We place multilabel microplate counters in laboratories under service contracts, and every repair is at our cost.
Their users need a two-channel liquid injector: a bench module beside the counter that doses reagent into a well just before or during a reading.

1. Volume is 200 a year. Aim for €1,600 each, built and tested.
2. Each channel doses 5 to 350 µL in steps of 1 µL. It gives two 350 µL doses between refills, each within 0.5 s, against up to 5.5 bar.
3. Reagents include dilute acids, peroxide and bleach. The two must not meet before the well.
4. Both channels must reach the same well of a plate with 9 mm pitch. The counter's head clamps a round piece 22 mm across with a 12 mm spigot, up to 600 mm from the module's left side. No light may travel along the lines into the counter.
5. The counter gives orders over RS-232 on a nine-pole D-sub. Mains is 100 to 240 V through an IEC inlet.
6. Bench space is 420 mm wide and 450 mm deep. A shelf hangs 450 mm above the bench, and the module must open fully beneath it.
7. One person carries it: 15 kg at most.
8. IEC 61010-1 and IP20 apply. Moving parts within reach press with less than 150 N, and a blocked line must not burst anything.
9. Reagent comes in 60 mL bottles with GL25 necks. Four emptied bottles must stay inside the module and away from the mains.
10. Laboratory staff change the wearing wet parts from the front. Our technician changes one drive without disturbing the other.
11. Two more dosing drives must fit later in the same housing, on the same supply.
12. The maker should be an instrument firm with general machining, sheet metal, finishing, plastics and electronics assembly, and the usual outside suppliers for castings, mouldings and standard parts.

## Design

**What the dose asks of the drive**

A syringe with a 6.5 mm bore and 30 mm stroke holds 33.2 mm² × 30 = 995 µL, so two 350 µL doses fit. A motor of 200 steps on a 2 mm lead moves 0.01 mm, or 0.33 µL, a step. A 2.5 mL syringe of the same stroke would move 0.83 µL a step, too coarse for 1 µL increments. A 0.5 mL one would hold only one large dose. At 25 mm/s, 350 µL takes 10.5 / 25 = 0.42 s, plus ramps.

The line pressure needs 0.55 MPa × 33.2 mm² = 18 N. I allow 32 N for seal drag, so the plunger needs 50 N.

One pump shared through a larger valve would save a drive, but the second reagent would follow the first through the same syringe. Each channel gets its own pump.

**Wet in front, mains behind**

A steel bulkhead 200 mm from the front divides the module. Syringes, valves, tubes and bottles stand before it; motors, boards and supply behind it. Bottles beside four pump bays would need 4 × 50 + 4 × 60 = 440 mm of width, over the limit, so they stand in front.

A stainless drip shield lies between pumps and supply. It falls 5° forward through a slot in the bulkhead and ends over the spill tray.

A single lid hinged at the rear would be about 390 mm long and would hit the shelf. I split the top: a fixed hood behind, a short lid in front and a door that lifts off. The lid's highest corner swings 180 mm about a pivot 219 mm up, so it reaches 399 mm.

**Housing at 200 a year**

The cost aim decides the process. Tools for a moulded housing would load every unit of so small a series, so the panels are laser-cut and folded. Skins are 1.2 mm DC01, welded where needed and powder-coated. Base and rear panel are 1.5 mm galvanised steel. The design needs flat blanks and room for each bend, so flanges stop 3.2 mm short of crossing bends. Skins of 2 mm would add about 3 kg.

The black finger recess is printed in PA12. The spill tray is PP, formed over a simple plug; it needs 5° of draft.

The lid should stay where it is put. Disc springs clamp phenolic washers at each pivot with 370 N. At a friction of 0.2 the two pivots hold about 0.9 N m, against an estimated 0.8 from the lid's weight; under a friction of 0.18 it would sink, so that is to be measured. The door hooks over two pins on each side, and two 14 N magnets hold its top. With the lid up it lifts 4 mm and comes forward. Lifting takes 7 N for its weight and, at a friction of 0.2, 28 × 0.2 = 6 N at the magnets, 13 N together.

**Plunger drive**

A NEMA 17 motor drives a Tr8 × 2 stainless screw through a 1:1 toothed belt. An acetal nut moves an aluminium carriage, whose arm reaches through the bulkhead to the plunger. Plunger and screw are 33 mm apart, so 60 N makes 2 N m of tilt. A bronze bush 26 mm long takes it on an 8 mm hardened rod.

Without friction, 60 N needs 60 × 2 / 2π = 19 N mm. With screw and bush friction I budget 70. The motor gives 0.13 × 0.47 / 0.7 = 0.087 N m at its capped current. Each pump is then trimmed to stall at 60 N, and the encoder stops the run. The upper 625 bearing is clamped and takes the thrust; the lower floats by 0.5 mm.

Face plate, shelves and valve mount are milled 6061. Rebates in the plate set their heights and dowels their sideways places, so none of them needs adjusting. The motor slides to tension the belt.

**Valve and liquid path**

Check valves would save a motor, but they cannot send a syringe's contents back to its bottle. A rotary valve can. Its PTFE plug is a 1:5 taper in a PPSU body with three ports at 120°. A 35 N spring seats it with about 2.3 MPa. Turning needs an estimated 0.15 to 0.21 N m; the NEMA 11 gearmotor is rated 0.33. A thrust bearing leads the spring's force into the valve mount, past the gearbox.

The liquid meets PTFE, glass, PPSU and the 316 needles. A PTFE liner keeps it off the syringe's steel cap and glue. Outlet tubes are black against light. The two needles lean 5° toward each other, and their tips stand 3.5 mm apart over one well. The 22 mm needle holder passes the 25 mm grommet on the left.

**When a line is blocked**

With no seal drag, 60 N gives 60 / 33.2 = 1.8 MPa, or 18 bar. The glass then bears 1.8 × (4.5² + 3.25²) / (4.5² − 3.25²) = 5.7 MPa. I fit no relief valve or pressure sensor; the force limit must do their work. Should the trim be lost, the driver's cap allows up to 90 N, or 27 bar, and the burst test must cover that.

**Power, leads and tubes**

A bought 24 V, 6.5 A supply feeds four fused bays. Each pump draws at most 1.3 A, so four draw 5.2 A. A distribution board turns RS-232 into a bus, and each pump has its own controller board. Keyed plugs join them. No cable crosses a moving joint. Straps earth the bulkhead, sides and hood.

Motors, bearings, belts, optical switches, tube fittings, glass barrels and bottles are stock items. Clamps on the bulkhead squeeze the 1.6 mm tubes by 0.2 mm to take their pull.

**Assembly and repair**

Base, bulkhead, supply, distribution board and drip shield come first. Bench-built pumps go in behind the bulkhead, then the rear panel. Valves, syringes and tubes go on from the front, followed by door, sides, tray, bottles, hood and lid.

A syringe comes off by hand: its cap is finger-tight and a thumb screw holds the plunger. Two screws free a valve. To change a drive, the technician takes off its valve and syringe, unscrews and lifts the hood, pulls one bus plug and undoes four screws.

**Check against the brief**

The model doesn't yet have the changes called for below: it still has one waste bottle for both needles, one spill tray under both channels and the 35 N valve springs, and it lacks the additions that point 11 lists for four channels.

1. Cost: not costed; parts, assembly and test are still to be priced against €1,600. Folded sheet, stock motors and a single forming tool serve it.
2. Dose: range, step and two doses per fill are met. The time is 0.42 s before ramps; this and 5.5 bar at full speed are to be tested.
3. Reagents: kept apart up to the well while dosing, met; missed while priming, because both needles empty into one waste bottle. Acid and bleach would give off chlorine there, so that bottle must be changed between the two. Staff can forget that, so before release each needle must get a waste path and bottle of its own that the other's liquid cannot reach, even by a splash or with the holder turned round; how to part them with the tips 3.5 mm apart has to be worked out. Bleach on the 316 needles is to be tested; they should be flushed after use.
4. Reach: met, with 0.75 m of tube past a clamp about 30 mm inside the left side; the way to the grommet takes 0.05 m, which leaves 0.70 against 0.6. Both needles serve one well. Light along the black tubes is to be tested.
5. Data and mains connections: met, by a nine-pole D-sub, and a C14 inlet to a 100 to 240 V supply. Firmware for the counter's orders is still to come.
6. Space: met, at 367 wide, 401 deep, which leaves 49 for angled plugs at the rear, and 399 high with the lid open. The door lifts off because, folded down, it would reach 108 mm in front of the housing, which makes 507.
7. Mass: about 12 kg estimated, to be weighed.
8. Safety: 60 N at the plunger after trimming, under 150. The widest opening into the electrics is a 12 mm slot, under the 12.5 mm of IP20, and the drip shield bars a finger there from the mains. Burst safety and the electrical requirements of IEC 61010-1 are to be tested. The valve should hold 18 bar when new but only 16 when worn in, so a blocked line with an unusually free seal may leak there; a weep hole lets that out in front of the bulkhead. A spring that seats even the worn plug for 18 bar must be found. Lid and door have no interlock, because priming is watched with the lid up.
9. Spills: met for keeping them inside and off the mains; the tray holds about 0.6 L against 0.24. Missed for keeping the reagents apart: acid and bleach spilled together would meet in it and give off chlorine, so before release each channel's bottles, valve and pump must drain into a tray of their own that holds two full bottles, 2 × 60 = 120 mL. How to part the drip shield, which drains both pumps, and where the bottles then stand has to be worked out.
10. Service: met, since syringes and valves come off in front, and each drive by its own plug and four screws. The lid's friction has little in hand, and its nuts need resetting as the washers wear.
11. Two more drives: met for bays, fuses and supply, missed for what they need in front of the bulkhead. Four channels would also need another needle holder, more tube clamps, with holes for them in the bulkhead, and places for eight bottles instead of four, since each channel takes one for reagent and one for waste, and two more trays under them; where all this goes has to be worked out.
12. Maker: met for folding, welding, machining, coating, plastics and boards, all trades of such a firm; who prints the PA12 recess is to be settled.

design.py (build123d, millimetres) builds the pieces and their assembly, and ends with product, the parts list, where each made piece names the folder of its shop programs. Its other words: bodies: what moves as one, the first standing still; joins: how the copies of a body hold; joints: a tree, each at 0 in the pose drawn; holds_by: the pair that keeps a setting, or hand, or load; stops: copies that meet at the end of a range; couples: gears, screws, belts and cables; springs: their two ends; cables: drawn only; order: each copy with the way it comes from, and how far; show: about six seconds of the product at work; set: formed after fitting; carries: the load of its use; yearly: how many are made in a year; spec: the ratings, loads, sizes and flows of such a product; drives: what moves each axis; tools: tool points with their payload. Part 1 of 4:

FILE: design.py
"""Two-channel liquid injector for a multilabel microplate counter.

x runs from front to rear, y to the left, z up. Housing panels are drawn about the middle of the front on the bench,
pump plates about the middle of the face plate's lower front edge, round pieces about their own z.
"""
from itertools import combinations
from math import cos, radians, sin, tan

from build123d import *


# Sheet gauges; every bend made on the brake has an inner radius of one thickness
SKIN, PLATE, LUG_T, BRACKET_T = 1.21, 1.52, 1.9, 3.04
RELIEF = 3.2  # a flange ends this far short of a corner that another bend runs through
SEAM = 1.3  # a wall ends this far short of the outside of the wall that covers its edge
SIDES = (1, -1)  # left, right

# Lower body
HALF, DEPTH = 180, 394
Z_FOOT, Z_BAND, Z_CREASE, Z_SEAM = 20, 82, 86, 155
TUCK, RAKE = 10, 9  # below the crease the sides lean in and the front leans back
SIDE_X, PANEL_X, DOOR_GAP = 31, 20.5, 1
LEDGE, RETURN, LOW_RETURN, SILL_Y, SILL_X = 22, 22, 10, 124, 50  # flanges of the side panels
GROMMET_AT, GROMMET_HOLE, GROMMET_BORE = (160, 120), 32, 25  # way of the needles to the counter

# Hood
HOOD_X, HOOD_SIDE_X, Z_HOOD, Z_BROW, Z_SHOULDER = 175, 177, 155.5, 225.5, 228
TOP_X, Z_TOP, Z_TOP_REAR, HOOD_TUCK = 192, 286, 275, 15
VENT_LENGTH, VENT_WIDTH, VENT_PITCH = 36, 3, 9
HOOD_VENTS, REAR_VENTS = (0, 232, 25), (0, 128, 23)  # y, z, count

# Lid
LID_X, LID_REAR, Z_LID, Z_LIP = -2, 172, 156, 180.5
LID_SLOPE, LID_FLAT, LID_RADIUS, LID_ROLL = 24, 8, 480, 20
LID_PIVOT, LID_OPEN = (166.5, 219), 113
# A socket nut on each pivot, one turn past snug, sets its disc springs to 370 N. Phenolic washers on both faces of each cheek then brake the lid
# with 0.9 N m at a friction of 0.2; its weight gives 0.8 at most. The nuts are set, and wear is taken up, with the lid open
LID_WASHER, LID_SHIM, PIVOT_D, PIVOT_SQUARE, PIVOT_FLOAT = 1.6, 0.4, 4, 3.2, 0.6
LID_DISCS, LID_DISC, LID_STACK = 8, (3.2, 7, 0.6), 5.9  # DIN 6796 M3 in series: 6.4 long when free, 740 N/mm
LID_NUT, LID_NUT_SOCKET, LID_NUT_PILOT = (LID_DISC[1], 9), (3.05, 3), (3.1, 3.5)  # the socket takes an ISO 2936 key of 3
LID_INNER = HALF - SKIN + LID_WASHER
LID_NOTCH = (12, 5.5)
BRACKET_Z, BRACKET_REAR, BRACKET_EYE = 194, 196, 3.8
BUFFER_X, BUFFER_H = 55, 1.5

# Door; it lifts off its pins, since folded down it would reach 108 in front of the housing
DOOR_PINS, DOOR_LIFT, LUG_Y, LUG_EYE = ((37, 14), (41, 69)), 4, 154, 5
BUSH_D, BUSH_PLAY = 5, 0.25
BAND_LIP, BAND_SHELF, RIB_DEEP, Z_RIB = 14, 26, 38, 145
RECESS_R, RECESS_DROP, RECESS_RIM, RECESS_DEEP = 93.5, 16.5, 5, 18
RECESS_Z = Z_SEAM - RECESS_DROP + RECESS_R
RECESS_CUT, RECESS_NOTCH = RECESS_R - 2.5, 44
TAB_LEG, TAB_WIDE, TAB_HOLE, TAB_T = 22, 20, 13, LUG_T
TAB_Y = HALF - SKIN - TAB_HOLE
MAGNET_Z, MAGNET_D, MAGNET_H = 135, 16, 4.5  # two of 14 N hold the door's top

# Chassis
Z_BASE = Z_FOOT + SKIN
Z_FLOOR = Z_BASE + PLATE
Z_EAR = Z_FLOOR + 3.5  # beside their foot flanges the cross walls end above the bend
BASE_X, BASE_HALF, Z_KERB, FOOT_FLANGE = 40, 150.5, 44, 20
REAR_X = DEPTH - SKIN
BULKHEAD_X, Z_BULKHEAD, Z_REAR = 200, 278, 178
LEDGE_SLIT = (Z_SEAM - SKIN - 0.5, Z_SEAM + 2)  # where the side panels' ledges pass the bulkhead
HOOD_TAB_Z = 200
CLEAR = {3: 3.4, 4: 4.5}
CLINCH = {3: (4.2, 6.3, 1.5), 4: (5.4, 7.9, 2)}  # shank, body, height
PITCH = {3: 0.5, 4: 0.7}
SILL_SCREWS = [(x, s * 133) for s in SIDES for x in (75, 240, 355)]
LEDGE_SCREWS = [(BULKHEAD_X + PLATE + TAB_HOLE, s * TAB_Y) for s in SIDES]
RETURN_SCREWS = [(s * TAB_Y, z) for s in SIDES for z in (100, 138)]
HOOD_SCREWS = [(s * 120, 167) for s in SIDES]
FLANGE_SCREWS = [(x, y) for x in (BULKHEAD_X + 12, REAR_X - 12) for y in (-100, 0, 100)]
POST_SCREWS = [(58, 35), (82, 35)]
FEET = [(x, s * 100) for x in (105, 345) for s in SIDES]
EARTH_STUDS = [(345, -62), (275, 112), (232, -112)]  # the inlet's and the supply's; left side and hood; right side and bulkhead
BULKHEAD_STUD, SILL_STUDS, HOOD_STUD = (BULKHEAD_X + 11, -60), {1: (330, 159.5), -1: (290, -159.5)}, (140, 200)
SADDLE_AT = (292, -120)
SUPPLY_AT, SUPPLY_SIZE, SUPPLY_HOLES = (272, 0), (97, 159, 30), 78
INLET_AT, INLET_CUT, INLET_HOLES = (-100, 75), (28, 48), 40
DSUB_AT, DSUB_CUT, DSUB_HOLES = (60, 85), (19, 11), 25

# Bottle well; the tray reaches under the syringes
TRAY_X, TRAY_SIZE, TRAY_WALL, TRAY_DRAFT = 128, (140, 236, 22), 2, 5
TRAY_STOP_H = 12
TRAY_STOPS = [(x, s * y) for x, y in ((TRAY_X - TRAY_SIZE[0] / 2 - 2, 80), (TRAY_X, TRAY_SIZE[1] / 2 + 2)) for s in SIDES]
RACK_SIZE, RACK_T = (80, 214, 50), SKIN
BOTTLE_D, BOTTLE_H, BOTTLE_PITCH, NECK_D, CAP_H = 40, 80, 50, 25, 14
BOTTLES = [BOTTLE_PITCH * (1.5 - n) for n in range(4)]
NEEDLE_D, NEEDLE_LENGTH, NEEDLE_GAP, NEEDLE_LEAN = 0.9, 40, 11, 5  # the gap is that of their ports; the tips meet over one well
NEEDLE_SPIGOT = 5  # stands in the end of its tube

# Drip shield between pumps and supply; it falls forward through the bulkhead and ends over the tray
SHIELD_X, SHIELD_END, SHIELD_HALF, SHIELD_FALL, Z_SHIELD, Z_SHIELD_RIM = 190, 324, 114, 5, 63, 84
SHIELD_TONGUE, SHIELD_TAB, SHIELD_SLOT_H = SHIELD_HALF - 4, 17, 5.5
SHIELD_SCREWS = [(s * (SHIELD_HALF - 9), Z_SHIELD_RIM - 7.5) for s in SIDES]

# Pump
BAY_PITCH, Z_PUMP = 60, 85
BAYS = [BAY_PITCH * (1.5 - n) for n in range(4)]
FITTED, SPARE = BAYS[:2], BAYS[2:]
PUMP_X = BULKHEAD_X + PLATE
PUMP_WIDE, PUMP_HIGH, FACE_T, REBATE = 44, 127, 8, 1
PUMP_HOLES = [(s * 17, z) for s in SIDES for z in (20, 86)]
SHELF_X, SHELF_END, SHELF_T, Z_LOW, Z_HIGH = FACE_T - REBATE, 110, 8, 1, 66
SHELF_SCREW_Y, DOWEL_Y, DOWEL_D, BOARD_SCREW_Y = 15, 8, 3, 17
THREAD_DEEP, COUNTERBORE = 7.5, (6.35, 3.2)
DOWEL_LENGTH, DOWEL_SUNK, DOWEL_DEEP, DOWEL_SEAT, DOWEL_SLIP = 8, 5, 4.5, DOWEL_D - 0.03, DOWEL_D + 0.02
ARM_SLOT = (12, 41, 28)  # width, length, height of its middle
SHELF_WINDOW = (42, 26, 78)  # length, width, x of its middle

# Plunger drive: 200 steps on a lead of 2 give 0.01 mm, or 0.33 microlitres, a step; each dose begins with the backlash taken up
STROKE, LEAD, SCREW_D = 30, 2, 8
# The driver's sense resistors cap the motor at 0.47 A, or 65 to 90 N; each pump's current is trimmed on a force gauge so that it stalls at 60 N,
# and the encoder then stops the run. A blocked line sees 14 bar (18 with no seal drag), at which the glass bears under 6 MPa and the tube 3
STALL_FORCE, STALL_TORQUE = 60, 70  # N; N mm at the motor
SCREW_X, ROD_X, HOME_X, MOTOR_X = 21, 41, 54.5, 81
BEARING_BORE, BEARING_D, BEARING_H, BEARING_LIP = 5, 16, 5, 13
BEARING_SEAT = BEARING_D + 0.01  # H7: both outer rings slide in
LOWER_SEAT, UPPER_SEAT = BEARING_H + 0.5, BEARING_H - 0.05  # the lower bearing floats; the upper stands proud for its retainer
ROD_D, ROD_SEAT, GUIDE_D = 8, 6, 12
CARRIAGE_X, CARRIAGE_END, CARRIAGE_WIDE, CARRIAGE_H, TOWER_X, NUT_SEAT = 9, 49, 26, 26, 33.5, 20
Z_CARRIAGE = Z_HIGH - 0.5 - CARRIAGE_H
ARM_WIDE, ARM_H, FIN, ROOT_RADIUS = 8, 7, (8, 2.4, NUT_SEAT), 3.3
NUT_D, NUT_FLANGE, NUT_FLANGE_H, NUT_LENGTH, NUT_SCREW_Y = 12, 24, 3.5, 16, 8.5
RETAINER_SCREWS = [(SCREW_X + 4, s * 14) for s in SIDES]
MOTOR_SQUARE, MOTOR_LENGTH, MOTOR_HOLES, MOTOR_PILOT, MOTOR_ADJUST = 42.3, 25, 31, 22, 2  # NEMA 17
MOTOR_SCREWS = [(MOTOR_X + a * MOTOR_HOLES / 2, b * MOTOR_HOLES / 2) for a in SIDES for b in SIDES]
PULLEY_TEETH, PULLEY_D, PULLEY_HUB, PULLEY_H, Z_PULLEY, SET_SCREW_Z = 20, 12.2, 16, 16, 77.5, 3.5
SPINDLE_END_D, FLAT_DEEP = 4, 0.5
SWITCH_HOLES, SWITCH_EAR = 19, 3

# Valve and syringe; ports are 1/4-28 UNF with a flat bottom
Z_VALVE, VALVE_D, VALVE_LENGTH, VALVE_PILOT, VALVE_SCREW_Y = 112, 30, 22, 16, 11.5
# 35 N of spring seat the taper plug with 2.3 MPa: it turns with 0.15 to 0.21 N m, and holds 18 bar when new and 16 when worn in by its whole travel
PLUG_D, PLUG_TAPER, LAND_ENDS, PLUG_TRAVEL, PLUG_VENT = 7, 1 / 5, (-15, -7.5), 1.5, 2
CHANNEL_D, MOUTH_WIDE, MOUTH_FLOOR = 1.5, 1.6, 2.4  # the channel's mouths are slots, longer than the ports by that travel
SPRING_WIRE, SPRING_D, SPRING_COILS, SPRING_FREE = 1.2, 11.5, 5, 22.5
SEAL_BORE, SEAL_BORE_END, PLUG_PLAY, PLUG_RING, PLUG_RING_X = 12, -7, 0.1, (9.5, 1.5), -2
WEEP_D, WEEP_X, WEEP_ANGLE = 2, -5.8, 250  # what passes the taper drips out before the O-ring and the bulkhead
TANG, TONGUE, TANG_OFFSET, TANG_LEAD = (3, 6), (7, 6), 0.5, 0.5  # both off centre, so that shaft, cap and plug go together one way only
VALVE_DOWEL = (8, -8)  # from the valve's axis; it keeps the syringe upright
SYRINGE_X, PORT_FACE, PORT_FLOOR, PORT_D, PORT_PITCH, PORT_DRILL, PORT_THREAD = -12, 14, 6, 6.35, 0.907, 5.5, 6.6
PORT_DEEP, NOSE_D, NOSE_LENGTH = PORT_FACE - PORT_FLOOR, 5, 3  # the plain nose seats before the thread reaches the tap's lead
PORTS = {"inlet": 30, "outlet": 150, "syringe": 270}  # degrees from +y toward +z
MOUNT_WALL_X, MOUNT_END, MOUNT_H, MOUNT_BORE, MOUNT_OPENING = 36, 40, 30, 32, 16
MOUNT_SCREWS, MOUNT_DOWEL, MOUNT_DOWEL_SLOT = [(17, Z_VALVE + 10), (-17, Z_VALVE - 10)], (-17, Z_VALVE + 10), 0.8
GEAR_PILOT, GEAR_CIRCLE, GEAR_SHAFT, GEAR_SHAFT_LENGTH, GEAR_LENGTH, GEAR_MOTOR_LENGTH = 16, 22, 6, 20, 31, 45
DISC_X, DISC_D, DISC_T, DISC_SLOTS = 22, 31, 1.2, (5, 2.5, 2.5)  # the rim covers the switch's whole lens; the wide slot marks the intake
HUB_D, HUB_END, HUB_SCREW_X = 13, 32, 28
# A thrust ball bearing F6-14M behind the hub leads the spring's force into the mount, past the gearbox; the hub lies on it when its set screw is tightened
THRUST_D, THRUST_H, THRUST_RACE, THRUST_PLAY, WEB_HOLE = 14, 5, 1.5, 0.2, 8
THRUST_BORE, THRUST_SEAT, GEAR_PILOT_DEEP = THRUST_D + 0.5, HUB_END + THRUST_H - MOUNT_WALL_X, 2.2  # the bore is wide, so that the gearbox's shaft centres both races
SYRINGE_BORE, GLASS_D, GLASS_LENGTH, CAP_D, CAP_LENGTH, CAP_SOCKET, ORIFICE = 6.5, 9, 42, 10.9, 10, 7, 1.85  # 1 mL
LINER_D, LINER_FLARE, LINER_COLLAR, LINER_LIP, LINER_FUNNEL = 3.2, (4.6, 0.5), 1, 2, 5.2
Z_CAP = Z_VALVE - PORT_FACE - 1.5
Z_GLASS = Z_CAP - CAP_LENGTH + CAP_SOCKET
Z_ARM = Z_CARRIAGE + ARM_H / 2
BUTTON_D, BUTTON_FLATS, BUTTON_LENGTH, PLUNGER_D, TIP_LENGTH, TIP_SOCKET = 7.6, 5.5, 11, 5, 7, 5.8
PLUNGER_NECK, TIP_RING, TIP_RING_Z, TIP_RING_GROOVE = (4, 1.5), (3.5, 1), 4, 1.5
Z_TIP = Z_GLASS - LINER_LIP - 0.3 - TIP_LENGTH
# The thumb screw's shoulder is a pin: it sits in the arm, and the plunger's eye slides and swivels on it
PIN_D, PIN_LENGTH, PIN_THREAD, PIN_FLOAT = 4, 10, 6, 0.5
PIN_SEAT = PIN_LENGTH - BUTTON_FLATS - 2 * PIN_FLOAT
ARM_X = SYRINGE_X + BUTTON_FLATS / 2 + PIN_FLOAT

# Tube clamps on the bulkhead: one on each side of each pump, and one for both outlets before the grommet
TUBE_D, TUBE_BEND = 1.6, 10
CLAMP_SIZE, CLAMP_GROOVE, CLAMP_MOUTH, CLAMP_TUBES, CLAMP_HOLES = (20, 15, 5), (1.8, TUBE_D - 0.2), 5, 8, 10
CLAMP_Z, OUTLET_CLAMP = 168, (142, 143)
CLAMPS = [*(Plane((BULKHEAD_X, FITTED[0] + BAY_PITCH * (0.5 - n), CLAMP_Z), x_dir=(0, 0, 1), z_dir=(-1, 0, 0)) for n in range(len(FITTED) + 1)),
          Plane((BULKHEAD_X, *OUTLET_CLAMP), x_dir=(0, 1, 0), z_dir=(-1, 0, 0))]
CLAMP_SCREWS = [tuple(clamp.from_local_coords((s * CLAMP_HOLES / 2, 0)))[1:] for clamp in CLAMPS for s in SIDES]

# Boards; a socket is x, y and its number of poles, and each kind of lead has a number of its own
BOARD_T, BOARD_RADIUS, SPACER_H, STANDOFF_H = 1.6, 2, 8, 20
POWER, SWITCH, BUS, ENCODER, MOTOR, LINK = range(2, 8)
XH = (SWITCH, BUS, ENCODER, MOTOR, LINK)
SOCKET_PITCH, SOCKET_HOLE = ({**dict.fromkeys(XH, xh), POWER: vh} for xh, vh in ((2.5, 3.96), (0.95, 1.7)))  # JST XH and VH
PUMP_BOARD = (108, PUMP_WIDE)
PUMP_BOARD_HOLES = [(z + SHELF_T / 2, s * BOARD_SCREW_Y) for z in (Z_LOW, Z_HIGH) for s in SIDES]
PUMP_SOCKETS = {"bus": (18, -17.5, BUS), "home": (56, -17.5, SWITCH), "index": (84, -17.5, SWITCH),
                "encoder": (38, 17.5, ENCODER), "plunger": (56, 17.5, MOTOR), "valve": (84, 17.5, MOTOR)}
LEAD_LOOP = 15  # a lead passes the board this far from its plug or more, and turns back into it at over three diameters' radius
HUB_AT, HUB_BOARD = (347, 35), (140, 46)
HUB_BOARD_HOLES = [(x, s * 18.5) for x in (-65, 0, 65) for s in SIDES]
HUB_SOCKETS = {"bay 1": (50, -18, BUS), "bay 2": (16, -18, BUS), "bay 3": (-16, -18, BUS), "bay 4": (-50, -18, BUS),
               "data": (25, 18, LINK), "power": (-52, 16, POWER)}

ON_FLOOR = (Align.CENTER, Align.CENTER, Align.MIN)
HANGING = (Align.CENTER, Align.CENTER, Align.MAX)


def waist(z):
    """Half the width of the lower body below its crease."""
    return HALF - TUCK * (Z_CREASE - z) / (Z_CREASE - Z_FOOT)


def rake(z):
    """How far the lower front has leaned back at this height."""
    return RAKE * (Z_CREASE - z) / (Z_CREASE - Z_FOOT)


def hood_half(z):
    return HALF - HOOD_TUCK * (z - Z_SHOULDER) / (Z_TOP - Z_SHOULDER)


def hood_front(z):
    return HOOD_X + (TOP_X - HOOD_X) * (z - Z_SHOULDER) / (Z_TOP - Z_SHOULDER)


def shield_floor(x):
    return Z_SHIELD + (x - SHIELD_X) * tan(radians(SHIELD_FALL))


def taper(x):
    """The diameter of the valve's plug and its seat."""
    return PLUG_D + (x - SYRINGE_X) * PLUG_TAPER


def polar(centre, radius, angle):
    return centre[0] + radius * cos(radians(angle)), centre[1] + radius * sin(radians(angle))


def across(x, way=1):
    """The plane at x whose own x and y are y and z; way -1 looks forward, and its y is -z."""
    return Plane((x, 0, 0), x_dir=(0, 1, 0), z_dir=(way, 0, 0))


def lengthwise(y):
    """The plane at y whose own x and y are x and z; it looks toward -y."""
    return Plane.XZ.offset(-y)


def both_sides(corners):
    """A symmetric outline from the corners of its left half."""
    return [*corners, *((x, -y, z) for x, y, z in reversed(corners))]


def flipped(corners):
    return [(x, -y, z) for x, y, z in corners]


def folded(t, inside, *walls):
    """Sheet metal from the outer faces of its walls, each a list of corners; the metal lies toward the point inside.
    A wall that shares an edge with an earlier one is a flange of it."""
    walls, normals = [[Vector(p) for p in wall] for wall in walls], []
    edges = lambda wall: list(zip(wall, wall[1:] + wall[:1]))
    for wall in walls:
        normal = sum((a.cross(b) for a, b in edges(wall)), Vector()).normalized()
        if normal.dot(wall[0] - Vector(inside)) < 0:
            wall.reverse()
            normal = -normal
        normals.append(normal)
    setbacks, bends = [{} for _ in walls], []
    for i, j in combinations(range(len(walls)), 2):
        for m, (a, b) in enumerate(edges(walls[i])):
            along = (b - a).normalized()
            for n, (c, d) in enumerate(edges(walls[j])):
                in_line = max((p - a).cross(along).length for p in (c, d)) < 1e-6
                if in_line and min((b - a).length, (c - a).dot(along)) - max(0, (d - a).dot(along)) > t:
                    angle = normals[i].get_angle(normals[j])
                    setbacks[i][m] = setbacks[j][n] = 2 * t * tan(radians(angle / 2))
                    bends.append((i, m, j, n, along, angle))

    def flat(i, moves):
        """The corners of a wall after its bent edges have moved in."""
        corners = list(walls[i])
        for m, setback in moves.items():
            a, b = edges(walls[i])[m]
            inward = normals[i].cross((b - a).normalized())
            for corner, neighbour in ((m, m - 1), (m + 1, m + 2)):
                way = walls[i][neighbour % len(corners)] - walls[i][corner % len(corners)]
                corners[corner % len(corners)] += way * (setback / way.dot(inward))
        return corners

    for i, normal in enumerate(normals):
        extrude(Face(Wire.make_polygon(flat(i, setbacks[i]))), t, dir=-normal)
    for i, m, j, n, along, angle in bends:
        (a, b), (c, d) = edges(flat(i, {m: setbacks[i][m]}))[m], edges(flat(j, setbacks[j]))[n]
        a, b = a + along * max(0, (d - a).dot(along)), b + along * min(0, (c - b).dot(along))
        inward = -normals[i] * t
        revolve(Face(Wire.make_polygon([a, b, b + inward, a + inward])), Axis(a + inward * 2, along), angle)


def punch(plane, places, d, t=BRACKET_T):
    """Plain holes through the sheet that lies at this plane."""
    with Locations(plane), Locations(*places):
        Hole(d / 2, t + 0.5)


def lathe_body(profile, mode=Mode.ADD):
    """Revolves corners (diameter, z) about z."""
    revolve(Face(Wire.make_polygon([(d / 2, 0, z) for d, z in profile])), Axis.Z, mode=mode)


def point(d):
    """Length of the point of a 118 degree drill."""
    return d / 2 / tan(radians(59))


class SteppedHole(BasePartObject):
    """A hole from corners (diameter, depth), cut at the current locations."""

    def __init__(self, *steps):
        corners = [(0, 0, 0), *((d / 2, 0, -deep) for d, deep in steps)]
        if steps[-1][0]:
            corners.append((0, 0, -steps[-1][1]))
        super().__init__(Solid.revolve(Face(Wire.make_polygon(corners)), 360, Axis.Z), mode=Mode.SUBTRACT)


def blind_thread(d, deep):
    """A thread at its major diameter, with the tap drill three pitches deeper."""
    core, drilled = d - PITCH[d], deep + 3 * PITCH[d]
    SteppedHole((d, 0), (d, deep), (core, deep), (core, drilled), (0, drilled + point(core)))


def dowel_hole(d, deep):
    """A blind reamed hole with a lead-in; the dowel's chamfer stops on the step that the reamer leaves."""
    pilot = DOWEL_D - 0.2
    SteppedHole((d + 0.6, 0), (d, 0.3), (d, deep - 0.2), (pilot, deep - 0.2), (pilot, deep + 0.4))


def flat_port(deep, channel, through):
    """1/4-28 UNF with a flat bottom, whose face lies this deep."""
    SteppedHole((PORT_D, 0), (PORT_D, deep + PORT_THREAD), (PORT_DRILL, deep + PORT_THREAD), (PORT_DRILL, deep + PORT_DEEP),
                (channel, deep + PORT_DEEP), (channel, through))


def seat(d, deep, through=None):
    """A bored seat with a lead-in, and a smaller hole on through the plate."""
    SteppedHole((d + 0.6, 0), (d, 0.3), (d, deep), *([(through, deep), (through, SHELF_T)] if through else []))


def vents(x, y, z, count):
    with BuildSketch(across(x)) as slots:
        with Locations((y, z)), GridLocations(VENT_PITCH, 0, count, 1):
            SlotOverall(VENT_LENGTH, VENT_WIDTH, rotation=90)
    extrude(slots.sketch, 2, both=True, mode=Mode.SUBTRACT)


# ---------------------------------------------------------------- housing

def make_hood():
    """Front, sides and top from one blank. 
    The top's two side seams are welded shut but drawn open."""
    brow, crest = (hood_front(Z_BROW), hood_half(Z_BROW), Z_BROW), (TOP_X, hood_half(Z_TOP), Z_TOP)
    shoulder, tail = (DEPTH, HALF, Z_SHOULDER), (DEPTH, hood_half(Z_TOP_REAR), Z_TOP_REAR)
    facet = [(HOOD_X, HALF, Z_SHOULDER), crest, tail, shoulder]
    side = [(HOOD_SIDE_X, HALF, Z_SHOULDER), shoulder, (DEPTH, HALF, Z_HOOD), (HOOD_SIDE_X, HALF, Z_HOOD)]
    knee = Vector(crest) + (Vector(tail) - Vector(crest)) * 0.03
    top = [(TOP_X, crest[1] - RELIEF, Z_TOP), *((x, y - SEAM, z) for x, y, z in (knee, tail))]
    with BuildPart() as hood:
        folded(SKIN, (300, 0, 200), both_sides([brow, crest]), facet, flipped(facet), side, flipped(side), both_sides(top))
    return hood.part


def make_hood_back():
    """Welded into the hood's open rear."""
    inner, top = HALF - SKIN, Z_TOP_REAR - SKIN
    outline = both_sides([(DEPTH, inner, Z_HOOD), (DEPTH, inner, Z_SHOULDER - 0.5), (DEPTH, hood_half(top) - SEAM, top)])
    with BuildPart() as back:
        extrude(Face(Wire.make_polygon(outline)), SKIN, dir=(-1, 0, 0))
        punch(across(DEPTH), HOOD_SCREWS, CLEAR[4] + 0.5)
        punch(across(DEPTH), [HOOD_STUD], 4)
        vents(DEPTH, *HOOD_VENTS)
    return back.part


def make_hinge_bracket():
    """Spot-welded inside the hood. Its corner reaches forward into the lid, keys the pivot, and is left bare for the brake."""
    rear, low = BRACKET_REAR - LID_PIVOT[0], BRACKET_Z - LID_PIVOT[1]
    with BuildPart() as bracket:
        with BuildSketch() as outline:
            Polygon((-BRACKET_EYE, BRACKET_EYE), (-BRACKET_EYE, low), (rear, low), (rear, BRACKET_EYE), align=None)
            fillet(outline.vertices(), BRACKET_EYE)
            Rectangle(PIVOT_SQUARE, PIVOT_SQUARE, mode=Mode.SUBTRACT)
        extrude(amount=BRACKET_T)
    return bracket.part


def lid_profile(inset=0):
    """The lid seen from the side: a lip, a tight bend, and a rolled top between two short flats."""
    start = polar((LID_X, Z_LIP), LID_FLAT, LID_SLOPE)
    centre = polar(start, LID_RADIUS, LID_SLOPE - 90)
    arc = [polar(centre, LID_RADIUS - inset, 90 + LID_SLOPE - LID_ROLL * f) for f in (0, 0.5, 1)]
    corner = (LID_X + inset, arc[0][1] - (arc[0][0] - LID_X - inset) * tan(radians(LID_SLOPE)))
    end = (LID_REAR, arc[2][1] + (LID_REAR - arc[2][0]) * tan(radians(LID_SLOPE - LID_ROLL)))
    with BuildSketch() as profile:
        with BuildLine():
            Polyline(arc[2], end, (LID_REAR, Z_LID), (LID_X + inset, Z_LID), corner, arc[0])
            ThreePointArc(*arc)
        make_face()
        fillet(profile.vertices().sort_by_distance(corner)[0], 2 * SKIN - inset)
    return profile.sketch


def make_lid_top():
    with BuildPart() as top:
        extrude(Plane.XZ * (lid_profile() - lid_profile(SKIN)), LID_INNER, both=True)
        with Locations(*((LID_REAR, s * LID_INNER, LID_PIVOT[1]) for s in SIDES)):  # notches for the hinge brackets
            Box(2 * LID_NOTCH[0], 2 * LID_NOTCH[1], 20, mode=Mode.SUBTRACT)
    return top.part


def make_lid_cheek():
    with BuildPart() as cheek:
        extrude(lid_profile(), SKIN, dir=(0, 0, 1))
        fillet(cheek.edges().filter_by(Axis.Z).group_by(Axis.X)[-1], 2)
        with Locations(LID_PIVOT):
            Hole((PIVOT_D + 0.25) / 2)
    return cheek.part


PIVOT_SHOULDER, PIVOT_HEAD, PIVOT_SLOT = LID_WASHER + SKIN + LID_SHIM, 1.4, (1, 0.7)
PIVOT_TIP, PIVOT_KEY, PIVOT_FLATS = -14, PIVOT_FLOAT - BRACKET_T, PIVOT_SQUARE - 0.05
LID_PIVOT_PROFILE = [(0, PIVOT_TIP), (2.3, PIVOT_TIP), (3, PIVOT_TIP + 0.35), (3, PIVOT_KEY), (PIVOT_D, PIVOT_KEY + 0.5), (PIVOT_D, PIVOT_SHOULDER),
                     (7, PIVOT_SHOULDER), (7, PIVOT_SHOULDER + 0.7), (5.6, PIVOT_SHOULDER + PIVOT_HEAD), (0, PIVOT_SHOULDER + PIVOT_HEAD)]


def make_lid_pivot():
    """A slotted M3 screw; z = 0 is the bracket's outer face. Its square slides in the bracket, so the lid can't turn it or its nut."""
    with BuildPart() as pivot:
        lathe_body(LID_PIVOT_PROFILE)
        with BuildSketch(Plane.XY.offset(PIVOT_KEY)):
            Circle(PIVOT_D)
            Rectangle(PIVOT_FLATS, PIVOT_FLATS, mode=Mode.SUBTRACT)
        extrude(amount=PIVOT_FLOAT - PIVOT_KEY, mode=Mode.SUBTRACT)
        with Locations((0, 0, PIVOT_SHOULDER + PIVOT_HEAD)):
            Box(10, *PIVOT_SLOT, align=HANGING, mode=Mode.SUBTRACT)
    return pivot.part


LID_NUT_MOUTH, LID_NUT_THREAD = 3.6, LID_NUT[1] - LID_NUT_PILOT[1]


def make_lid_nut():
    """A round M3 nut whose face bears on the rim of the last disc spring. It lies close under the lid's top, and a key turns it from its end."""
    (d, length), pilot = LID_NUT, LID_NUT_PILOT[0]
    with BuildPart() as nut:
        lathe_body([(LID_NUT_MOUTH, 0), (d, 0), (d, length - 0.3), (d - 0.6, length), (LID_NUT_MOUTH, length), (pilot, length - (LID_NUT_MOUTH - pilot) / 2),
                    (pilot, LID_NUT_THREAD), (3, LID_NUT_THREAD), (3, (LID_NUT_MOUTH - 3) / 2)])
        hex_socket(length, *LID_NUT_SOCKET)
    return nut.part


def make_angle_tab():
    """One angle serves as lid rest, door strike, hood tab and ledge tab. Its plain leg lies on x = 0 and is spot-welded."""
    with BuildPart() as tab:
        folded(TAB_T, (10, 0, 10), both_sides([(0, TAB_WIDE / 2, 0), (TAB_LEG, TAB_WIDE / 2, 0)]),
               both_sides([(0, TAB_WIDE / 2, 0), (0, TAB_WIDE / 2, TAB_LEG)]))
        punch(Plane.XY, [(TAB_HOLE, 0)], CLINCH[4][0])
    return tab.part


def side_panel(s):
    foot_y, high, low = waist(Z_FOOT), Z_SEAM - RELIEF, Z_CREASE + 0.8
    upper, lower = Z_CREASE - 0.8, Z_FOOT + RELIEF
    walls = [[(SIDE_X, HALF, Z_CREASE), (DEPTH, HALF, Z_CREASE), (DEPTH, HALF, Z_SEAM), (SIDE_X, HALF, Z_SEAM)],
             [(SIDE_X, HALF, Z_CREASE), (DEPTH, HALF, Z_CREASE), (DEPTH, foot_y, Z_FOOT), (SIDE_X + RAKE, foot_y, Z_FOOT)],
             [(SIDE_X, HALF, Z_SEAM), (DEPTH, HALF, Z_SEAM), (DEPTH, HALF - LEDGE, Z_SEAM), (SIDE_X, HALF - LEDGE, Z_SEAM)],
             [(SIDE_X + RAKE, foot_y, Z_FOOT), (DEPTH, foot_y, Z_FOOT), (DEPTH, SILL_Y, Z_FOOT), (SILL_X, SILL_Y, Z_FOOT),
              (SILL_X, foot_y - LOW_RETURN, Z_FOOT), (SIDE_X + RAKE, foot_y - LOW_RETURN, Z_FOOT)],
             *([(x, HALF, low), (x, HALF, high), (x, HALF - RETURN, high), (x, HALF - RETURN, low)] for x in (SIDE_X, DEPTH)),
             *([(x + lean * rake(z), waist(z) - inward, z) for z, inward in ((upper, 0), (lower, 0), (lower, LOW_RETURN), (upper, LOW_RETURN))]
               for x, lean in ((SIDE_X, 1), (DEPTH, 0)))]
    with BuildPart() as panel:
        folded(SKIN, (200, s * 150, 90), *(wall if s > 0 else flipped(wall) for wall in walls))
        punch(Plane.XY.offset(Z_FOOT), [p for p in SILL_SCREWS if p[1] * s > 0], CLEAR[4] + 0.5, SKIN)
        punch(Plane.XY.offset(Z_FOOT), [SILL_STUDS[s]], 4, SKIN)
        punch(Plane.XY.offset(Z_SEAM), [p for p in LEDGE_SCREWS if p[1] * s > 0], CLEAR[4] + 0.5, SKIN)
        punch(across(DEPTH), [p for p in RETURN_SCREWS if p[0] * s > 0], CLEAR[4] + 0.5, SKIN)
        punch(across(SIDE_X), [(s * TAB_Y, MAGNET_Z)], CLINCH[3][0], SKIN)
        if s > 0:
            punch(lengthwise(HALF), [GROMMET_AT], GROMMET_HOLE, SKIN)
    return panel.part


def make_left_side():
    return side_panel(1)


def make_right_side():
    return side_panel(-1)


def make_door_band():
    deep, inner = SIDE_X - DOOR_GAP, HALF - RELIEF
    cheek = [(0, HALF, Z_BAND), (deep, HALF, Z_BAND), (deep, HALF, Z_SEAM), (0, HALF, Z_SEAM)]
    with BuildPart() as band:
        folded(SKIN, (15, 0, 120), both_sides([(0, HALF, Z_BAND), (0, HALF, Z_SEAM)]), cheek, flipped(cheek),
               both_sides([(0, inner, Z_SEAM), (BAND_LIP, inner, Z_SEAM)]),
               both_sides([(0, inner, Z_BAND), (8, HALF - SEAM, Z_BAND), (BAND_SHELF, HALF - SEAM, Z_BAND)]))
        with BuildSketch(across(0)):
            with Locations((0, RECESS_Z)):
                Circle(RECESS_CUT)
            Rectangle(2 * RECESS_NOTCH, 2 * RECESS_Z, mode=Mode.INTERSECT)
        extrude(amount=BAND_LIP, mode=Mode.SUBTRACT)
    return band.part


def make_door_panel():
    heights = (Z_BAND - 0.2, Z_FOOT)
    corner = [(PANEL_X + rake(z), waist(z), z) for z in heights]
    cheek = [*corner, *((SIDE_X - DOOR_GAP + rake(z), waist(z), z) for z in reversed(heights))]
    with BuildPart() as panel:
        folded(SKIN, (60, 0, 50), both_sides(corner), cheek, flipped(cheek))
    return panel.part


def make_door_lug():
    """Hooks the door over its two pins, and goes on as a rib behind panel and band. Its slots open to the rear below their seats,
    so the door lifts before it comes forward."""
    (pin_x, pin_z), heel, wide = DOOR_PINS[0], 2 * LUG_EYE, BUSH_D + 2 * BUSH_PLAY
    behind = lambda x, z: (x + SKIN + 0.02 - pin_x, z - pin_z)
    low, under, over = Z_FOOT + 1, Z_BAND - 0.7, Z_BAND + SKIN + 0.3
    rib = [behind(RIB_DEEP, over + 4), behind(4, Z_RIB), behind(0, Z_RIB), behind(0, over + 2), behind(2, over), behind(BAND_SHELF - 0.7, over), behind(BAND_SHELF - 0.7, under),
           behind(PANEL_X + rake(under), under), behind(PANEL_X + rake(low), low)]
    with BuildPart() as lug:
        with BuildSketch():
            Polygon(*rib, (-LUG_EYE, low - pin_z), (-LUG_EYE, -LUG_EYE), (heel, -LUG_EYE), (heel, POST_HOLES[1][1] + heel), align=None)
            for x, z in POST_HOLES[:2]:
                with Locations((x, z + BUSH_D / 2)):
                    Rectangle(wide, DOOR_LIFT + wide - BUSH_PLAY, align=(Align.CENTER, Align.MAX), mode=Mode.SUBTRACT)
                with Locations((x, z + BUSH_D / 2 + BUSH_PLAY - DOOR_LIFT)):
                    Rectangle(2 * heel, wide, align=(Align.MIN, Align.MAX), mode=Mode.SUBTRACT)
        extrude(amount=LUG_T, dir=(0, 0, 1))
    return lug.part


POST_HOLES = [(x - DOOR_PINS[0][0], z - DOOR_PINS[0][1]) for x, z in (*DOOR_PINS, *POST_SCREWS)]


def make_door_post():
    """Carries the door's two pins on its side."""
    eye, high, (end, mid) = LUG_EYE - 0.5, POST_HOLES[1][1], POST_HOLES[-1]
    with BuildPart() as post:
        with BuildSketch() as outline:
            Polygon((-eye, -eye), (eye, -eye), (eye, mid - 10), (end + 8, mid - 10), (end + 8, mid + 8), (3 * eye, high + eye),
                    (-eye, high + eye), align=None)
            fillet(outline.vertices(), eye - 0.5)
        extrude(amount=BRACKET_T)
        with Locations(*POST_HOLES):
            Hole(3 / 2)
    return post.part


BUSH_LENGTH = 2 * (LUG_Y - BASE_HALF - BRACKET_T) + LUG_T
DOOR_BUSH_PROFILE = [(3.2, 0), (BUSH_D - 0.6, 0), (BUSH_D, 0.3), (BUSH_D, BUSH_LENGTH), (7, BUSH_LENGTH), (7, BUSH_LENGTH + 1), (3.2, BUSH_LENGTH + 1)]


def make_door_bush():
    with BuildPart() as bush:
        lathe_body(DOOR_BUSH_PROFILE)
    return bush.part


def make_finger_recess():
    """A scoop that slides down into the band's cut-out: the rim lies before the sheet and a flange behind it.
    The rim ends low enough to clear the lid's lip when the door lifts."""
    def segment(radius, half_width, start, end, top=Z_SEAM):
        with BuildSketch(across(start)) as sketch:
            with Locations((0, RECESS_Z)):
                Circle(radius)
            Rectangle(2 * half_width, 2 * top, mode=Mode.INTERSECT)
        return extrude(sketch.sketch, end - start, mode=Mode.PRIVATE)

    play, inner = 0.1, RECESS_NOTCH - 0.2
    with BuildPart() as recess:
        add(segment(RECESS_R, HALF, -1.2, -play, Z_LID - DOOR_LIFT - 2 * BUSH_PLAY))
        add(segment(RECESS_CUT - play, inner, -play, SKIN + play))
        add(segment(RECESS_R + 2, inner, SKIN + play, 4))
        add(segment(RECESS_CUT + 0.5, inner, 4, RECESS_DEEP + 2))
        scoop = Solid.make_cylinder(RECESS_R - RECESS_RIM, RECESS_DEEP + 2, across(-2).shift_origin((-2, 0, RECESS_Z)))
        add(scoop.fillet(10, scoop.edges().sort_by(Axis.X)[-1:]), mode=Mode.SUBTRACT)
    return recess.part


# ---------------------------------------------------------------- chassis and bottle well

HUB_PLACE = Plane((*HUB_AT, Z_BASE + STANDOFF_H), x_dir=(0, 1, 0), z_dir=(0, 0, 1))
STANDOFFS = [tuple(HUB_PLACE.from_local_coords(p))[:2] for p in HUB_BOARD_HOLES]
SUPPLY_SCREWS = [(SUPPLY_AT[0], SUPPLY_AT[1] + s * SUPPLY_HOLES / 2) for s in SIDES]
INLET_SCREWS = [(INLET_AT[0] + s * INLET_HOLES / 2, INLET_AT[1]) for s in SIDES]
DSUB_SCREWS = [(DSUB_AT[0] + s * DSUB_HOLES / 2, DSUB_AT[1]) for s in SIDES]


def make_base():
    end, lip = REAR_X - PLATE - 0.5, BASE_HALF - 4.5
    kerb = [(BASE_X, BASE_HALF, Z_BASE), (end, BASE_HALF, Z_BASE), (end, BASE_HALF, Z_KERB), (BASE_X, BASE_HALF, Z_KERB)]
    floor = Plane.XY.offset(Z_BASE)
    with BuildPart() as base:
        folded(PLATE, (200, 0, 40), both_sides([(BASE_X, BASE_HALF, Z_BASE), (end, BASE_HALF, Z_BASE)]), kerb, flipped(kerb),
               both_sides([(BASE_X, lip, Z_BASE), (BASE_X, lip, Z_BASE + 14)]))
        punch(floor, SILL_SCREWS, CLINCH[4][0])
        punch(floor, FLANGE_SCREWS, CLEAR[4])
        punch(floor, FEET + EARTH_STUDS, 4)
        punch(floor, STANDOFFS + TRAY_STOPS, CLINCH[3][0])
        punch(floor, SUPPLY_SCREWS, CLEAR[3])
        for s in SIDES:
            punch(lengthwise(s * BASE_HALF), POST_SCREWS, CLEAR[3])
    return base.part


def make_bulkhead():
    """Parts the wet well from the electrics and has bays for four pumps, two of them spare."""
    x, foot, wide, neck, (under, over) = BULKHEAD_X, BASE_HALF - 4, HALF - 3, HALF - LEDGE - 1.5, LEDGE_SLIT
    wall = both_sides([(x, foot, Z_FLOOR), (x, foot, Z_KERB + 1), (x, BASE_HALF + 1, Z_KERB + 1), (x, BASE_HALF + 1, Z_EAR), (x, waist(Z_EAR) - 3, Z_EAR),
                       (x, wide, Z_CREASE), (x, wide, under), (x, neck, under), (x, neck, over), (x, wide, over),
                       (x, wide, Z_SHOULDER), (x, hood_half(Z_BULKHEAD) - 3, Z_BULKHEAD)])
    with BuildPart() as bulkhead:
        folded(PLATE, (x + 10, 0, 100), wall, both_sides([(x, foot, Z_FLOOR), (x + FOOT_FLANGE, foot, Z_FLOOR)]),
               both_sides([(x, foot, Z_BULKHEAD), (x + 14, foot, Z_BULKHEAD)]))
        with BuildSketch(across(x)):
            for y in BAYS:
                with Locations((y, Z_PUMP + Z_VALVE)):
                    Circle(VALVE_D / 2 + 1)
                with Locations((y, Z_PUMP + ARM_SLOT[2])):
                    RectangleRounded(ARM_SLOT[0] + 2, ARM_SLOT[1] + 2, 3)
            with Locations((0, shield_floor(x) - 1)):
                RectangleRounded(2 * SHIELD_TONGUE + 2, SHIELD_SLOT_H, 1, align=(Align.CENTER, Align.MIN))
        extrude(amount=PLATE, mode=Mode.SUBTRACT)
        punch(across(x), [*((y + dy, Z_PUMP + z) for y in BAYS for dy, z in PUMP_HOLES), *SHIELD_SCREWS], CLEAR[3])
        punch(across(x), [(s * TAB_Y, HOOD_TAB_Z) for s in SIDES], CLEAR[4] + 0.5)
        punch(across(x), CLAMP_SCREWS, CLINCH[3][0])
        punch(Plane.XY.offset(Z_FLOOR), FLANGE_SCREWS[:3], CLINCH[4][0], PLATE)
        punch(Plane.XY.offset(Z_FLOOR), [BULKHEAD_STUD], 4, PLATE)
    return bulkhead.part


def make_drip_shield():
    """A pan with two walls; their tabs are screwed to bare spots on the bulkhead, which earths it."""
    on_floor = lambda x, y: (x, y, shield_floor(x))
    heel, low = PUMP_X + RELIEF, shield_floor(PUMP_X) + 5
    floor = both_sides([on_floor(SHIELD_X, SHIELD_TONGUE), on_floor(heel, SHIELD_TONGUE), on_floor(heel, SHIELD_HALF), on_floor(SHIELD_END, SHIELD_HALF)])
    wall = [on_floor(heel, SHIELD_HALF), on_floor(SHIELD_END, SHIELD_HALF), (SHIELD_END, SHIELD_HALF, Z_SHIELD_RIM), (PUMP_X, SHIELD_HALF, Z_SHIELD_RIM),
            (PUMP_X, SHIELD_HALF, low), (heel, SHIELD_HALF, low)]
    tab = [(PUMP_X, SHIELD_HALF, low), (PUMP_X, SHIELD_HALF, Z_SHIELD_RIM), (PUMP_X, SHIELD_HALF - SHIELD_TAB, Z_SHIELD_RIM), (PUMP_X, SHIELD_HALF - SHIELD_TAB, low)]
    with BuildPart() as shield:
        folded(SKIN, (PUMP_X + 20, 0, Z_SHIELD_RIM), floor, wall, flipped(wall), tab, flipped(tab))
        punch(across(PUMP_X), SHIELD_SCREWS, CLINCH[3][0], SKIN)
    return shield.part


def make_rear_panel():
    x, foot, wide, neck, under = REAR_X, BASE_HALF - 4, HALF - 3, HALF - LEDGE - 1.5, Z_SEAM - 3
    wall = both_sides([(x, foot, Z_FLOOR), (x, foot, Z_EAR), (x, waist(Z_EAR) - 3, Z_EAR), (x, wide, Z_CREASE), (x, wide, under),
                       (x, neck, under), (x, neck, Z_REAR)])
    with BuildPart() as panel:
        folded(PLATE, (x - 10, 0, 100), wall, both_sides([(x, foot, Z_FLOOR), (x - FOOT_FLANGE, foot, Z_FLOOR)]))
        with BuildSketch(across(x)):
            with Locations(INLET_AT):  # IEC 60320 C14 inlet with switch and fuse
                RectangleRounded(*INLET_CUT, 1)
            with Locations(DSUB_AT):  # DE-9
                RectangleRounded(*DSUB_CUT, 2)
        extrude(amount=-PLATE, mode=Mode.SUBTRACT)
        vents(x, *REAR_VENTS)
        punch(across(x), [*RETURN_SCREWS, *HOOD_SCREWS], CLINCH[4][0], PLATE)
        punch(across(x), INLET_SCREWS, CLINCH[3][0], PLATE)
        punch(across(x), DSUB_SCREWS, 3.1, PLATE)
        punch(Plane.XY.offset(Z_FLOOR), FLANGE_SCREWS[3:], CLINCH[4][0], PLATE)
    return panel.part


def make_bay_blank():
    """Shuts a spare bay from behind, on the pump's four M3 holes."""
    with BuildPart() as blank:
        with BuildSketch():
            with Locations((0, PUMP_HIGH / 2 + 2)):
                RectangleRounded(PUMP_WIDE, PUMP_HIGH + 2, 3)
        extrude(amount=BRACKET_T)
        with Locations(*PUMP_HOLES):
            Hole(3 / 2)
    return blank.part

def make_tube_clamp():
    """Its two grooves squeeze the tubes by 0.2 against the bulkhead, which holds about 10 N each; their mouths are flared."""
    length, width, high = CLAMP_SIZE
    with BuildPart() as clamp:
        Box(length, width, high, align=ON_FLOOR)
        with GridLocations(0, CLAMP_TUBES, 1, 2):
            Box(length, *CLAMP_GROOVE, align=ON_FLOOR, mode=Mode.SUBTRACT)
        with GridLocations(length, CLAMP_TUBES, 2, 2):
            Cone(CLAMP_MOUTH / 2, 0, CLAMP_MOUTH / 2, rotation=(0, 0, 90), align=ON_FLOOR, mode=Mode.SUBTRACT)
        with GridLocations(CLAMP_HOLES, 0, 2, 1):
            Hole(CLEAR[3] / 2)
    return clamp.part


def tray_form(grow=0, above=0):
    """The tray's hollow, from its floor to its rim; grow gives the outside, and above carries it on past the rim."""
    (length, width, high), lean = TRAY_SIZE, TRAY_SIZE[2] * tan(radians(TRAY_DRAFT))
    with BuildPart() as form:
        with BuildSketch(Plane.XY.offset(TRAY_WALL - grow)):
            RectangleRounded(length - 2 * (lean + TRAY_WALL - grow), width - 2 * (lean + TRAY_WALL - grow), 14 + grow)
        extrude(amount=high - TRAY_WALL + grow + above, taper=-TRAY_DRAFT)
        fillet(form.faces().sort_by(Axis.Z)[0].edges(), 5 + grow)
    return form.part


def make_spill_tray():
    with BuildPart() as tray:
        add(tray_form(TRAY_WALL))
        add(tray_form(), mode=Mode.SUBTRACT)
    return tray.part


def make_bottle_rack():
    length, width, high = RACK_SIZE
    leg = [(-length / 2, width / 2, high), (length / 2, width / 2, high), (length / 2, width / 2, 0), (-length / 2, width / 2, 0)]
    with BuildPart() as rack:
        folded(RACK_T, (0, 0, 10), both_sides(leg[:2]), leg, flipped(leg))
        fillet(rack.edges().filter_by(Axis.Y).group_by(Axis.Z)[0], 3)
        punch(Plane.XY.offset(high), [(0, y) for y in BOTTLES], BOTTLE_D + 1)
    return rack.part


HOLDER_D, HOLDER_H, HOLDER_SPIGOT = 22, 10, (12, 5)
HOLDER_PROFILE = [(0, -HOLDER_SPIGOT[1]), (HOLDER_SPIGOT[0] - 1, -HOLDER_SPIGOT[1]), (HOLDER_SPIGOT[0], 0.5 - HOLDER_SPIGOT[1]), (HOLDER_SPIGOT[0], 0),
                  (HOLDER_D, 0), (HOLDER_D, HOLDER_H - 0.5), (HOLDER_D - 1, HOLDER_H), (0, HOLDER_H)]
NEEDLE_HOLE = NEEDLE_D + 0.05  # room for the glue


def needle_port(s, height=0):
    """The plane that looks up along a port of the holder, this high over its face."""
    return Plane((0, s * NEEDLE_GAP / 2, HOLDER_H), x_dir=(1, 0, 0), z_dir=(0, *polar((0, 0), 1, 90 - s * NEEDLE_LEAN))).offset(height)


def make_needle_holder():
    """Clamped in the counter's measuring head, or parked on the waste bottle for priming. Each needle stands up from the floor of its port into the tube,
    which is 0.1 tight on it and which the ferrule squeezes onto it; the holder and the needle's epoxy (EPO-TEK 353ND) stay dry."""
    with BuildPart() as holder:
        lathe_body(HOLDER_PROFILE)
        with Locations(*(needle_port(s, 1) for s in SIDES)):
            flat_port(1, NEEDLE_HOLE, 2 * HOLDER_H)
    return holder.part


# ---------------------------------------------------------------- syringe pump

SHELF_SCREWS = [(s * SHELF_SCREW_Y, z + SHELF_T / 2) for z in (Z_LOW, Z_HIGH) for s in SIDES]
DOWELS = [(DOWEL_Y, Z_LOW + SHELF_T / 2), (DOWEL_Y, Z_HIGH + SHELF_T / 2), MOUNT_DOWEL]
FRONT_DOWEL = (VALVE_DOWEL[0], Z_VALVE + VALVE_DOWEL[1])
REBATES = [(0, Z_LOW + SHELF_T), (Z_HIGH, Z_HIGH + SHELF_T + 0.2), (Z_VALVE - MOUNT_H / 2, PUMP_HIGH)]
VALVE_SCREWS = [(s * VALVE_SCREW_Y, Z_VALVE) for s in SIDES]
GEAR_SCREWS = [polar((0, Z_VALVE), GEAR_CIRCLE / 2, a) for a in range(45, 360, 90)]
HOME_SCREWS = [(HOME_X, s * SWITCH_HOLES / 2) for s in SIDES]
INDEX_SCREWS = [(DISC_X + s * SWITCH_HOLES / 2, Z_VALVE) for s in SIDES]
INDEX_Y, INDEX_GROOVE, INDEX_WINDOW = PUMP_WIDE / 2 - SWITCH_EAR, 7, (13, 10)


def from_front(x, places):
    """Locations for holes that go in toward the rear."""
    return Locations(*(across(x, -1).location * Pos(y, -z) for y, z in places))


def from_rear(x, places):
    return Locations(*(across(x).location * Pos(y, z) for y, z in places))


def make_face_plate():
    """Rebates set the heights of both shelves and the valve mount, and dowels their sideways places; the valve sits in the pilot and on the front dowel."""
    with BuildPart() as plate:
        Box(FACE_T, PUMP_WIDE, PUMP_HIGH, align=(Align.MIN, Align.CENTER, Align.MIN))
        for low, high in REBATES:
            with Locations((SHELF_X, 0, low)):
                Box(REBATE, PUMP_WIDE, high - low, align=(Align.MIN, Align.CENTER, Align.MIN), mode=Mode.SUBTRACT)
        with BuildSketch(across(0)):
            with Locations((0, ARM_SLOT[2])):
                RectangleRounded(*ARM_SLOT[:2], 2.5)
        extrude(amount=FACE_T, mode=Mode.SUBTRACT)
        with from_front(0, [(0, Z_VALVE)]):
            seat(VALVE_PILOT, FACE_T)
        with from_front(0, [*SHELF_SCREWS, *MOUNT_SCREWS]):
            CounterBoreHole(CLEAR[3] / 2, COUNTERBORE[0] / 2, COUNTERBORE[1], FACE_T)
        with from_front(0, [*PUMP_HOLES, *VALVE_SCREWS]):
            Hole(3 / 2, FACE_T)
        with from_rear(SHELF_X, DOWELS):
            dowel_hole(DOWEL_SEAT, DOWEL_SUNK)
        with from_front(0, [FRONT_DOWEL]):
            dowel_hole(DOWEL_SEAT, DOWEL_SUNK)
    return plate.part


DOWEL_FORK = [(0, DOWEL_SLIP / 2 + 0.3), (0.3, DOWEL_SLIP / 2), (0.3, -DOWEL_SLIP / 2), (0, -DOWEL_SLIP / 2 - 0.3)]


def shelf_blank(z, seat_deep):
    """What both shelves share: the bearing seat, a fork for the dowel, and the holes for face plate and board in their ends."""
    mid = z + SHELF_T / 2
    with Locations((SHELF_X, 0, z)):
        Box(SHELF_END - SHELF_X, PUMP_WIDE, SHELF_T, align=(Align.MIN, Align.CENTER, Align.MIN))
    with Locations((SCREW_X, 0, z + SHELF_T)):
        seat(BEARING_SEAT, seat_deep, BEARING_LIP)
    with from_front(SHELF_X, [(s * SHELF_SCREW_Y, mid) for s in SIDES]):
        blind_thread(3, THREAD_DEEP)
    with BuildSketch(Plane.XY.offset(z)) as fork:
        with Locations((SHELF_X, DOWEL_Y)):
            SlotOverall(2 * DOWEL_DEEP, DOWEL_SLIP)
            Polygon(*DOWEL_FORK[::-1], align=None)
    extrude(fork.sketch, SHELF_T, mode=Mode.SUBTRACT)
    with from_rear(SHELF_END, [(s * BOARD_SCREW_Y, mid) for s in SIDES]):
        blind_thread(3, THREAD_DEEP)


ROD_FIT, ROD_VENT, ROD_CHAMFER, WIRE_HOLE, PILOT_PLAY = 0.02, 5, 0.8, 5, 0.2
ROD_REAMED, ROD_ROUGH = ROD_SEAT - 0.6, ROD_D - 0.3


def make_lower_shelf():
    with BuildPart() as shelf:
        shelf_blank(Z_LOW, LOWER_SEAT)
        with Locations((ROD_X, 0, Z_LOW + SHELF_T)):
            seat(ROD_D - ROD_FIT, ROD_REAMED)
            CounterBoreHole(ROD_VENT / 2, ROD_ROUGH / 2, ROD_SEAT, SHELF_T)
        with BuildSketch(Plane.XY.offset(Z_LOW)):
            with Locations((SHELF_WINDOW[2], 0)):
                RectangleRounded(*SHELF_WINDOW[:2], 5)
        extrude(amount=SHELF_T, mode=Mode.SUBTRACT)
    return shelf.part


def make_upper_shelf():
    """The motor slides in slots to tension the belt."""
    top = Plane.XY.offset(Z_HIGH + SHELF_T)
    with BuildPart() as shelf:
        shelf_blank(Z_HIGH, UPPER_SEAT)
        with Locations(top):
            with Locations((ROD_X, 0)):
                seat(ROD_D + ROD_FIT, SHELF_T)
            with Locations(*RETAINER_SCREWS, *HOME_SCREWS):
                Hole(3 / 2, SHELF_T)
            with Locations((HOME_X, 0)):
                Hole(WIRE_HOLE / 2, SHELF_T)
        with BuildSketch(top):
            with Locations((MOTOR_X, 0)):
                SlotCenterToCenter(MOTOR_ADJUST, MOTOR_PILOT + PILOT_PLAY)
            with Locations(*MOTOR_SCREWS):
                SlotCenterToCenter(MOTOR_ADJUST, CLEAR[3])
        extrude(amount=-SHELF_T, mode=Mode.SUBTRACT)
    return shelf.part


def make_bearing_retainer():
    """Clamps the upper bearing's outer ring and shuts in the guide rod."""
    with BuildPart() as retainer:
        with BuildSketch() as outline:
            Polygon(*((x, y) for x, y, _ in both_sides([(SCREW_X - 11, 19, 0), (SCREW_X + 11, 19, 0), (ROD_X + 6, 6, 0)])), align=None)
            fillet(outline.vertices(), 3)
        extrude(amount=PLATE, dir=(0, 0, 1))
        punch(Plane.XY, [(SCREW_X, 0)], BEARING_LIP)
        punch(Plane.XY, RETAINER_SCREWS, CLEAR[3])
    return retainer.part


NUT_SCREWS = [(SCREW_X, s * NUT_SCREW_Y) for s in SIDES]


def make_carriage():
    """The arm reaches through the face plate to the plunger; the fin breaks the home switch's beam at the top of the stroke."""
    low = (Align.MIN, Align.CENTER, Align.MIN)
    with BuildPart() as carriage:
        for start, end, width, high in ((ARM_X, CARRIAGE_X, ARM_WIDE, ARM_H), (CARRIAGE_X, TOWER_X, CARRIAGE_WIDE, NUT_SEAT),
                                        (TOWER_X, CARRIAGE_END, CARRIAGE_WIDE, CARRIAGE_H), (CARRIAGE_END, CARRIAGE_END + FIN[0], *FIN[1:])):
            with Locations((start, 0)):
                Box(end - start, width, high, align=low)
        uprights = carriage.edges().filter_by(Axis.Z).filter_by_position(Axis.Y, -ARM_WIDE / 2, ARM_WIDE / 2)
        fillet(uprights.filter_by_position(Axis.X, CARRIAGE_X - 1, CARRIAGE_END + 1), ROOT_RADIUS)
        with Locations((SCREW_X, 0, NUT_SEAT)):
            seat(NUT_D, NUT_SEAT)
        with Locations((ROD_X, 0, CARRIAGE_H)):
            seat(GUIDE_D, CARRIAGE_H)
        with Locations(*((x, y, NUT_SEAT) for x, y in NUT_SCREWS)):
            blind_thread(3, THREAD_DEEP)
        with from_front(ARM_X, [(0, ARM_H / 2)]):
            blind_thread(3, PIN_SEAT + THREAD_DEEP)
            seat(PIN_D, PIN_SEAT)
    return carriage.part


def sleeve(bore, d, length, lead=0.3):
    """Corners of a plain sleeve with a lead-in on every edge."""
    return [(bore + 2 * lead, 0), (d - 2 * lead, 0), (d, lead), (d, length - lead), (d - 2 * lead, length),
            (bore + 2 * lead, length), (bore, length - lead), (bore, lead)]


GUIDE_PROFILE = sleeve(ROD_D + 0.03, GUIDE_D + 0.04, CARRIAGE_H)
NUT_BORE, NUT_END, NUT_CHAMFER = SCREW_D - LEAD, NUT_FLANGE_H - NUT_LENGTH, 1.4
NUT_MOUTH = NUT_BORE + 2 * NUT_CHAMFER
NUT_PROFILE = [(NUT_MOUTH, NUT_END), (NUT_D - 0.65, NUT_END), (NUT_D - 0.05, NUT_END + 0.3), (NUT_D - 0.05, 0), (NUT_FLANGE, 0), (NUT_FLANGE, NUT_FLANGE_H),
               (NUT_MOUTH, NUT_FLANGE_H), (NUT_BORE, NUT_FLANGE_H - NUT_CHAMFER), (NUT_BORE, NUT_END + NUT_CHAMFER)]
LEAD_THREAD = (Z_LOW + SHELF_T, Z_HIGH - 2.5)
LEAD_ROOT, NUT_ROOT, GROOVE_FLOOR, FLANK = NUT_BORE - 0.5, SCREW_D + 0.5, 0.65, 15  # ISO 2904, with 0.1 of backlash
SCREW_GROOVE = (LEAD_THREAD[0] - LEAD, LEAD_THREAD[1] + LEAD)
NUT_GROOVE = [(SCREW_GROOVE[0] - Z_CARRIAGE - NUT_SEAT) % LEAD + turns * LEAD for turns in (-8.5, 1.5)]


def thread_groove(root, mouth, start, end):
    """A right-handed trapezoidal groove from the diameter of its floor out to that of its mouth; it starts on +x."""
    half = lambda d: GROOVE_FLOOR / 2 + abs(d - root) / 2 * tan(radians(FLANK))
    section = Face(Wire.make_polygon([(d / 2, 0, s * half(d)) for d, s in ((root, -1), (mouth, -1), (mouth, 1), (root, 1))]))
    turn = sweep(section, Edge.make_helix(LEAD, LEAD, root / 2), is_frenet=True, mode=Mode.PRIVATE)
    for n in range(round((end - start) / LEAD)):
        add(Pos(0, 0, start + n * LEAD) * turn, mode=Mode.SUBTRACT)


def make_guide_bush():
    with BuildPart() as bush:
        lathe_body(GUIDE_PROFILE)
    return bush.part


def make_lead_nut():
    """Tr8 x 2; the flange lies on z = 0."""
    with BuildPart() as nut:
        lathe_body(NUT_PROFILE)
        thread_groove(NUT_ROOT, NUT_BORE - 0.4, *NUT_GROOVE)
        punch(Plane.XY, [(0, y) for _, y in NUT_SCREWS], CLEAR[3], NUT_FLANGE_H)
    return nut.part


Z_LOWER_BEARING, Z_UPPER_BEARING = LEAD_THREAD[0] - BEARING_H, Z_HIGH + SHELF_T - UPPER_SEAT
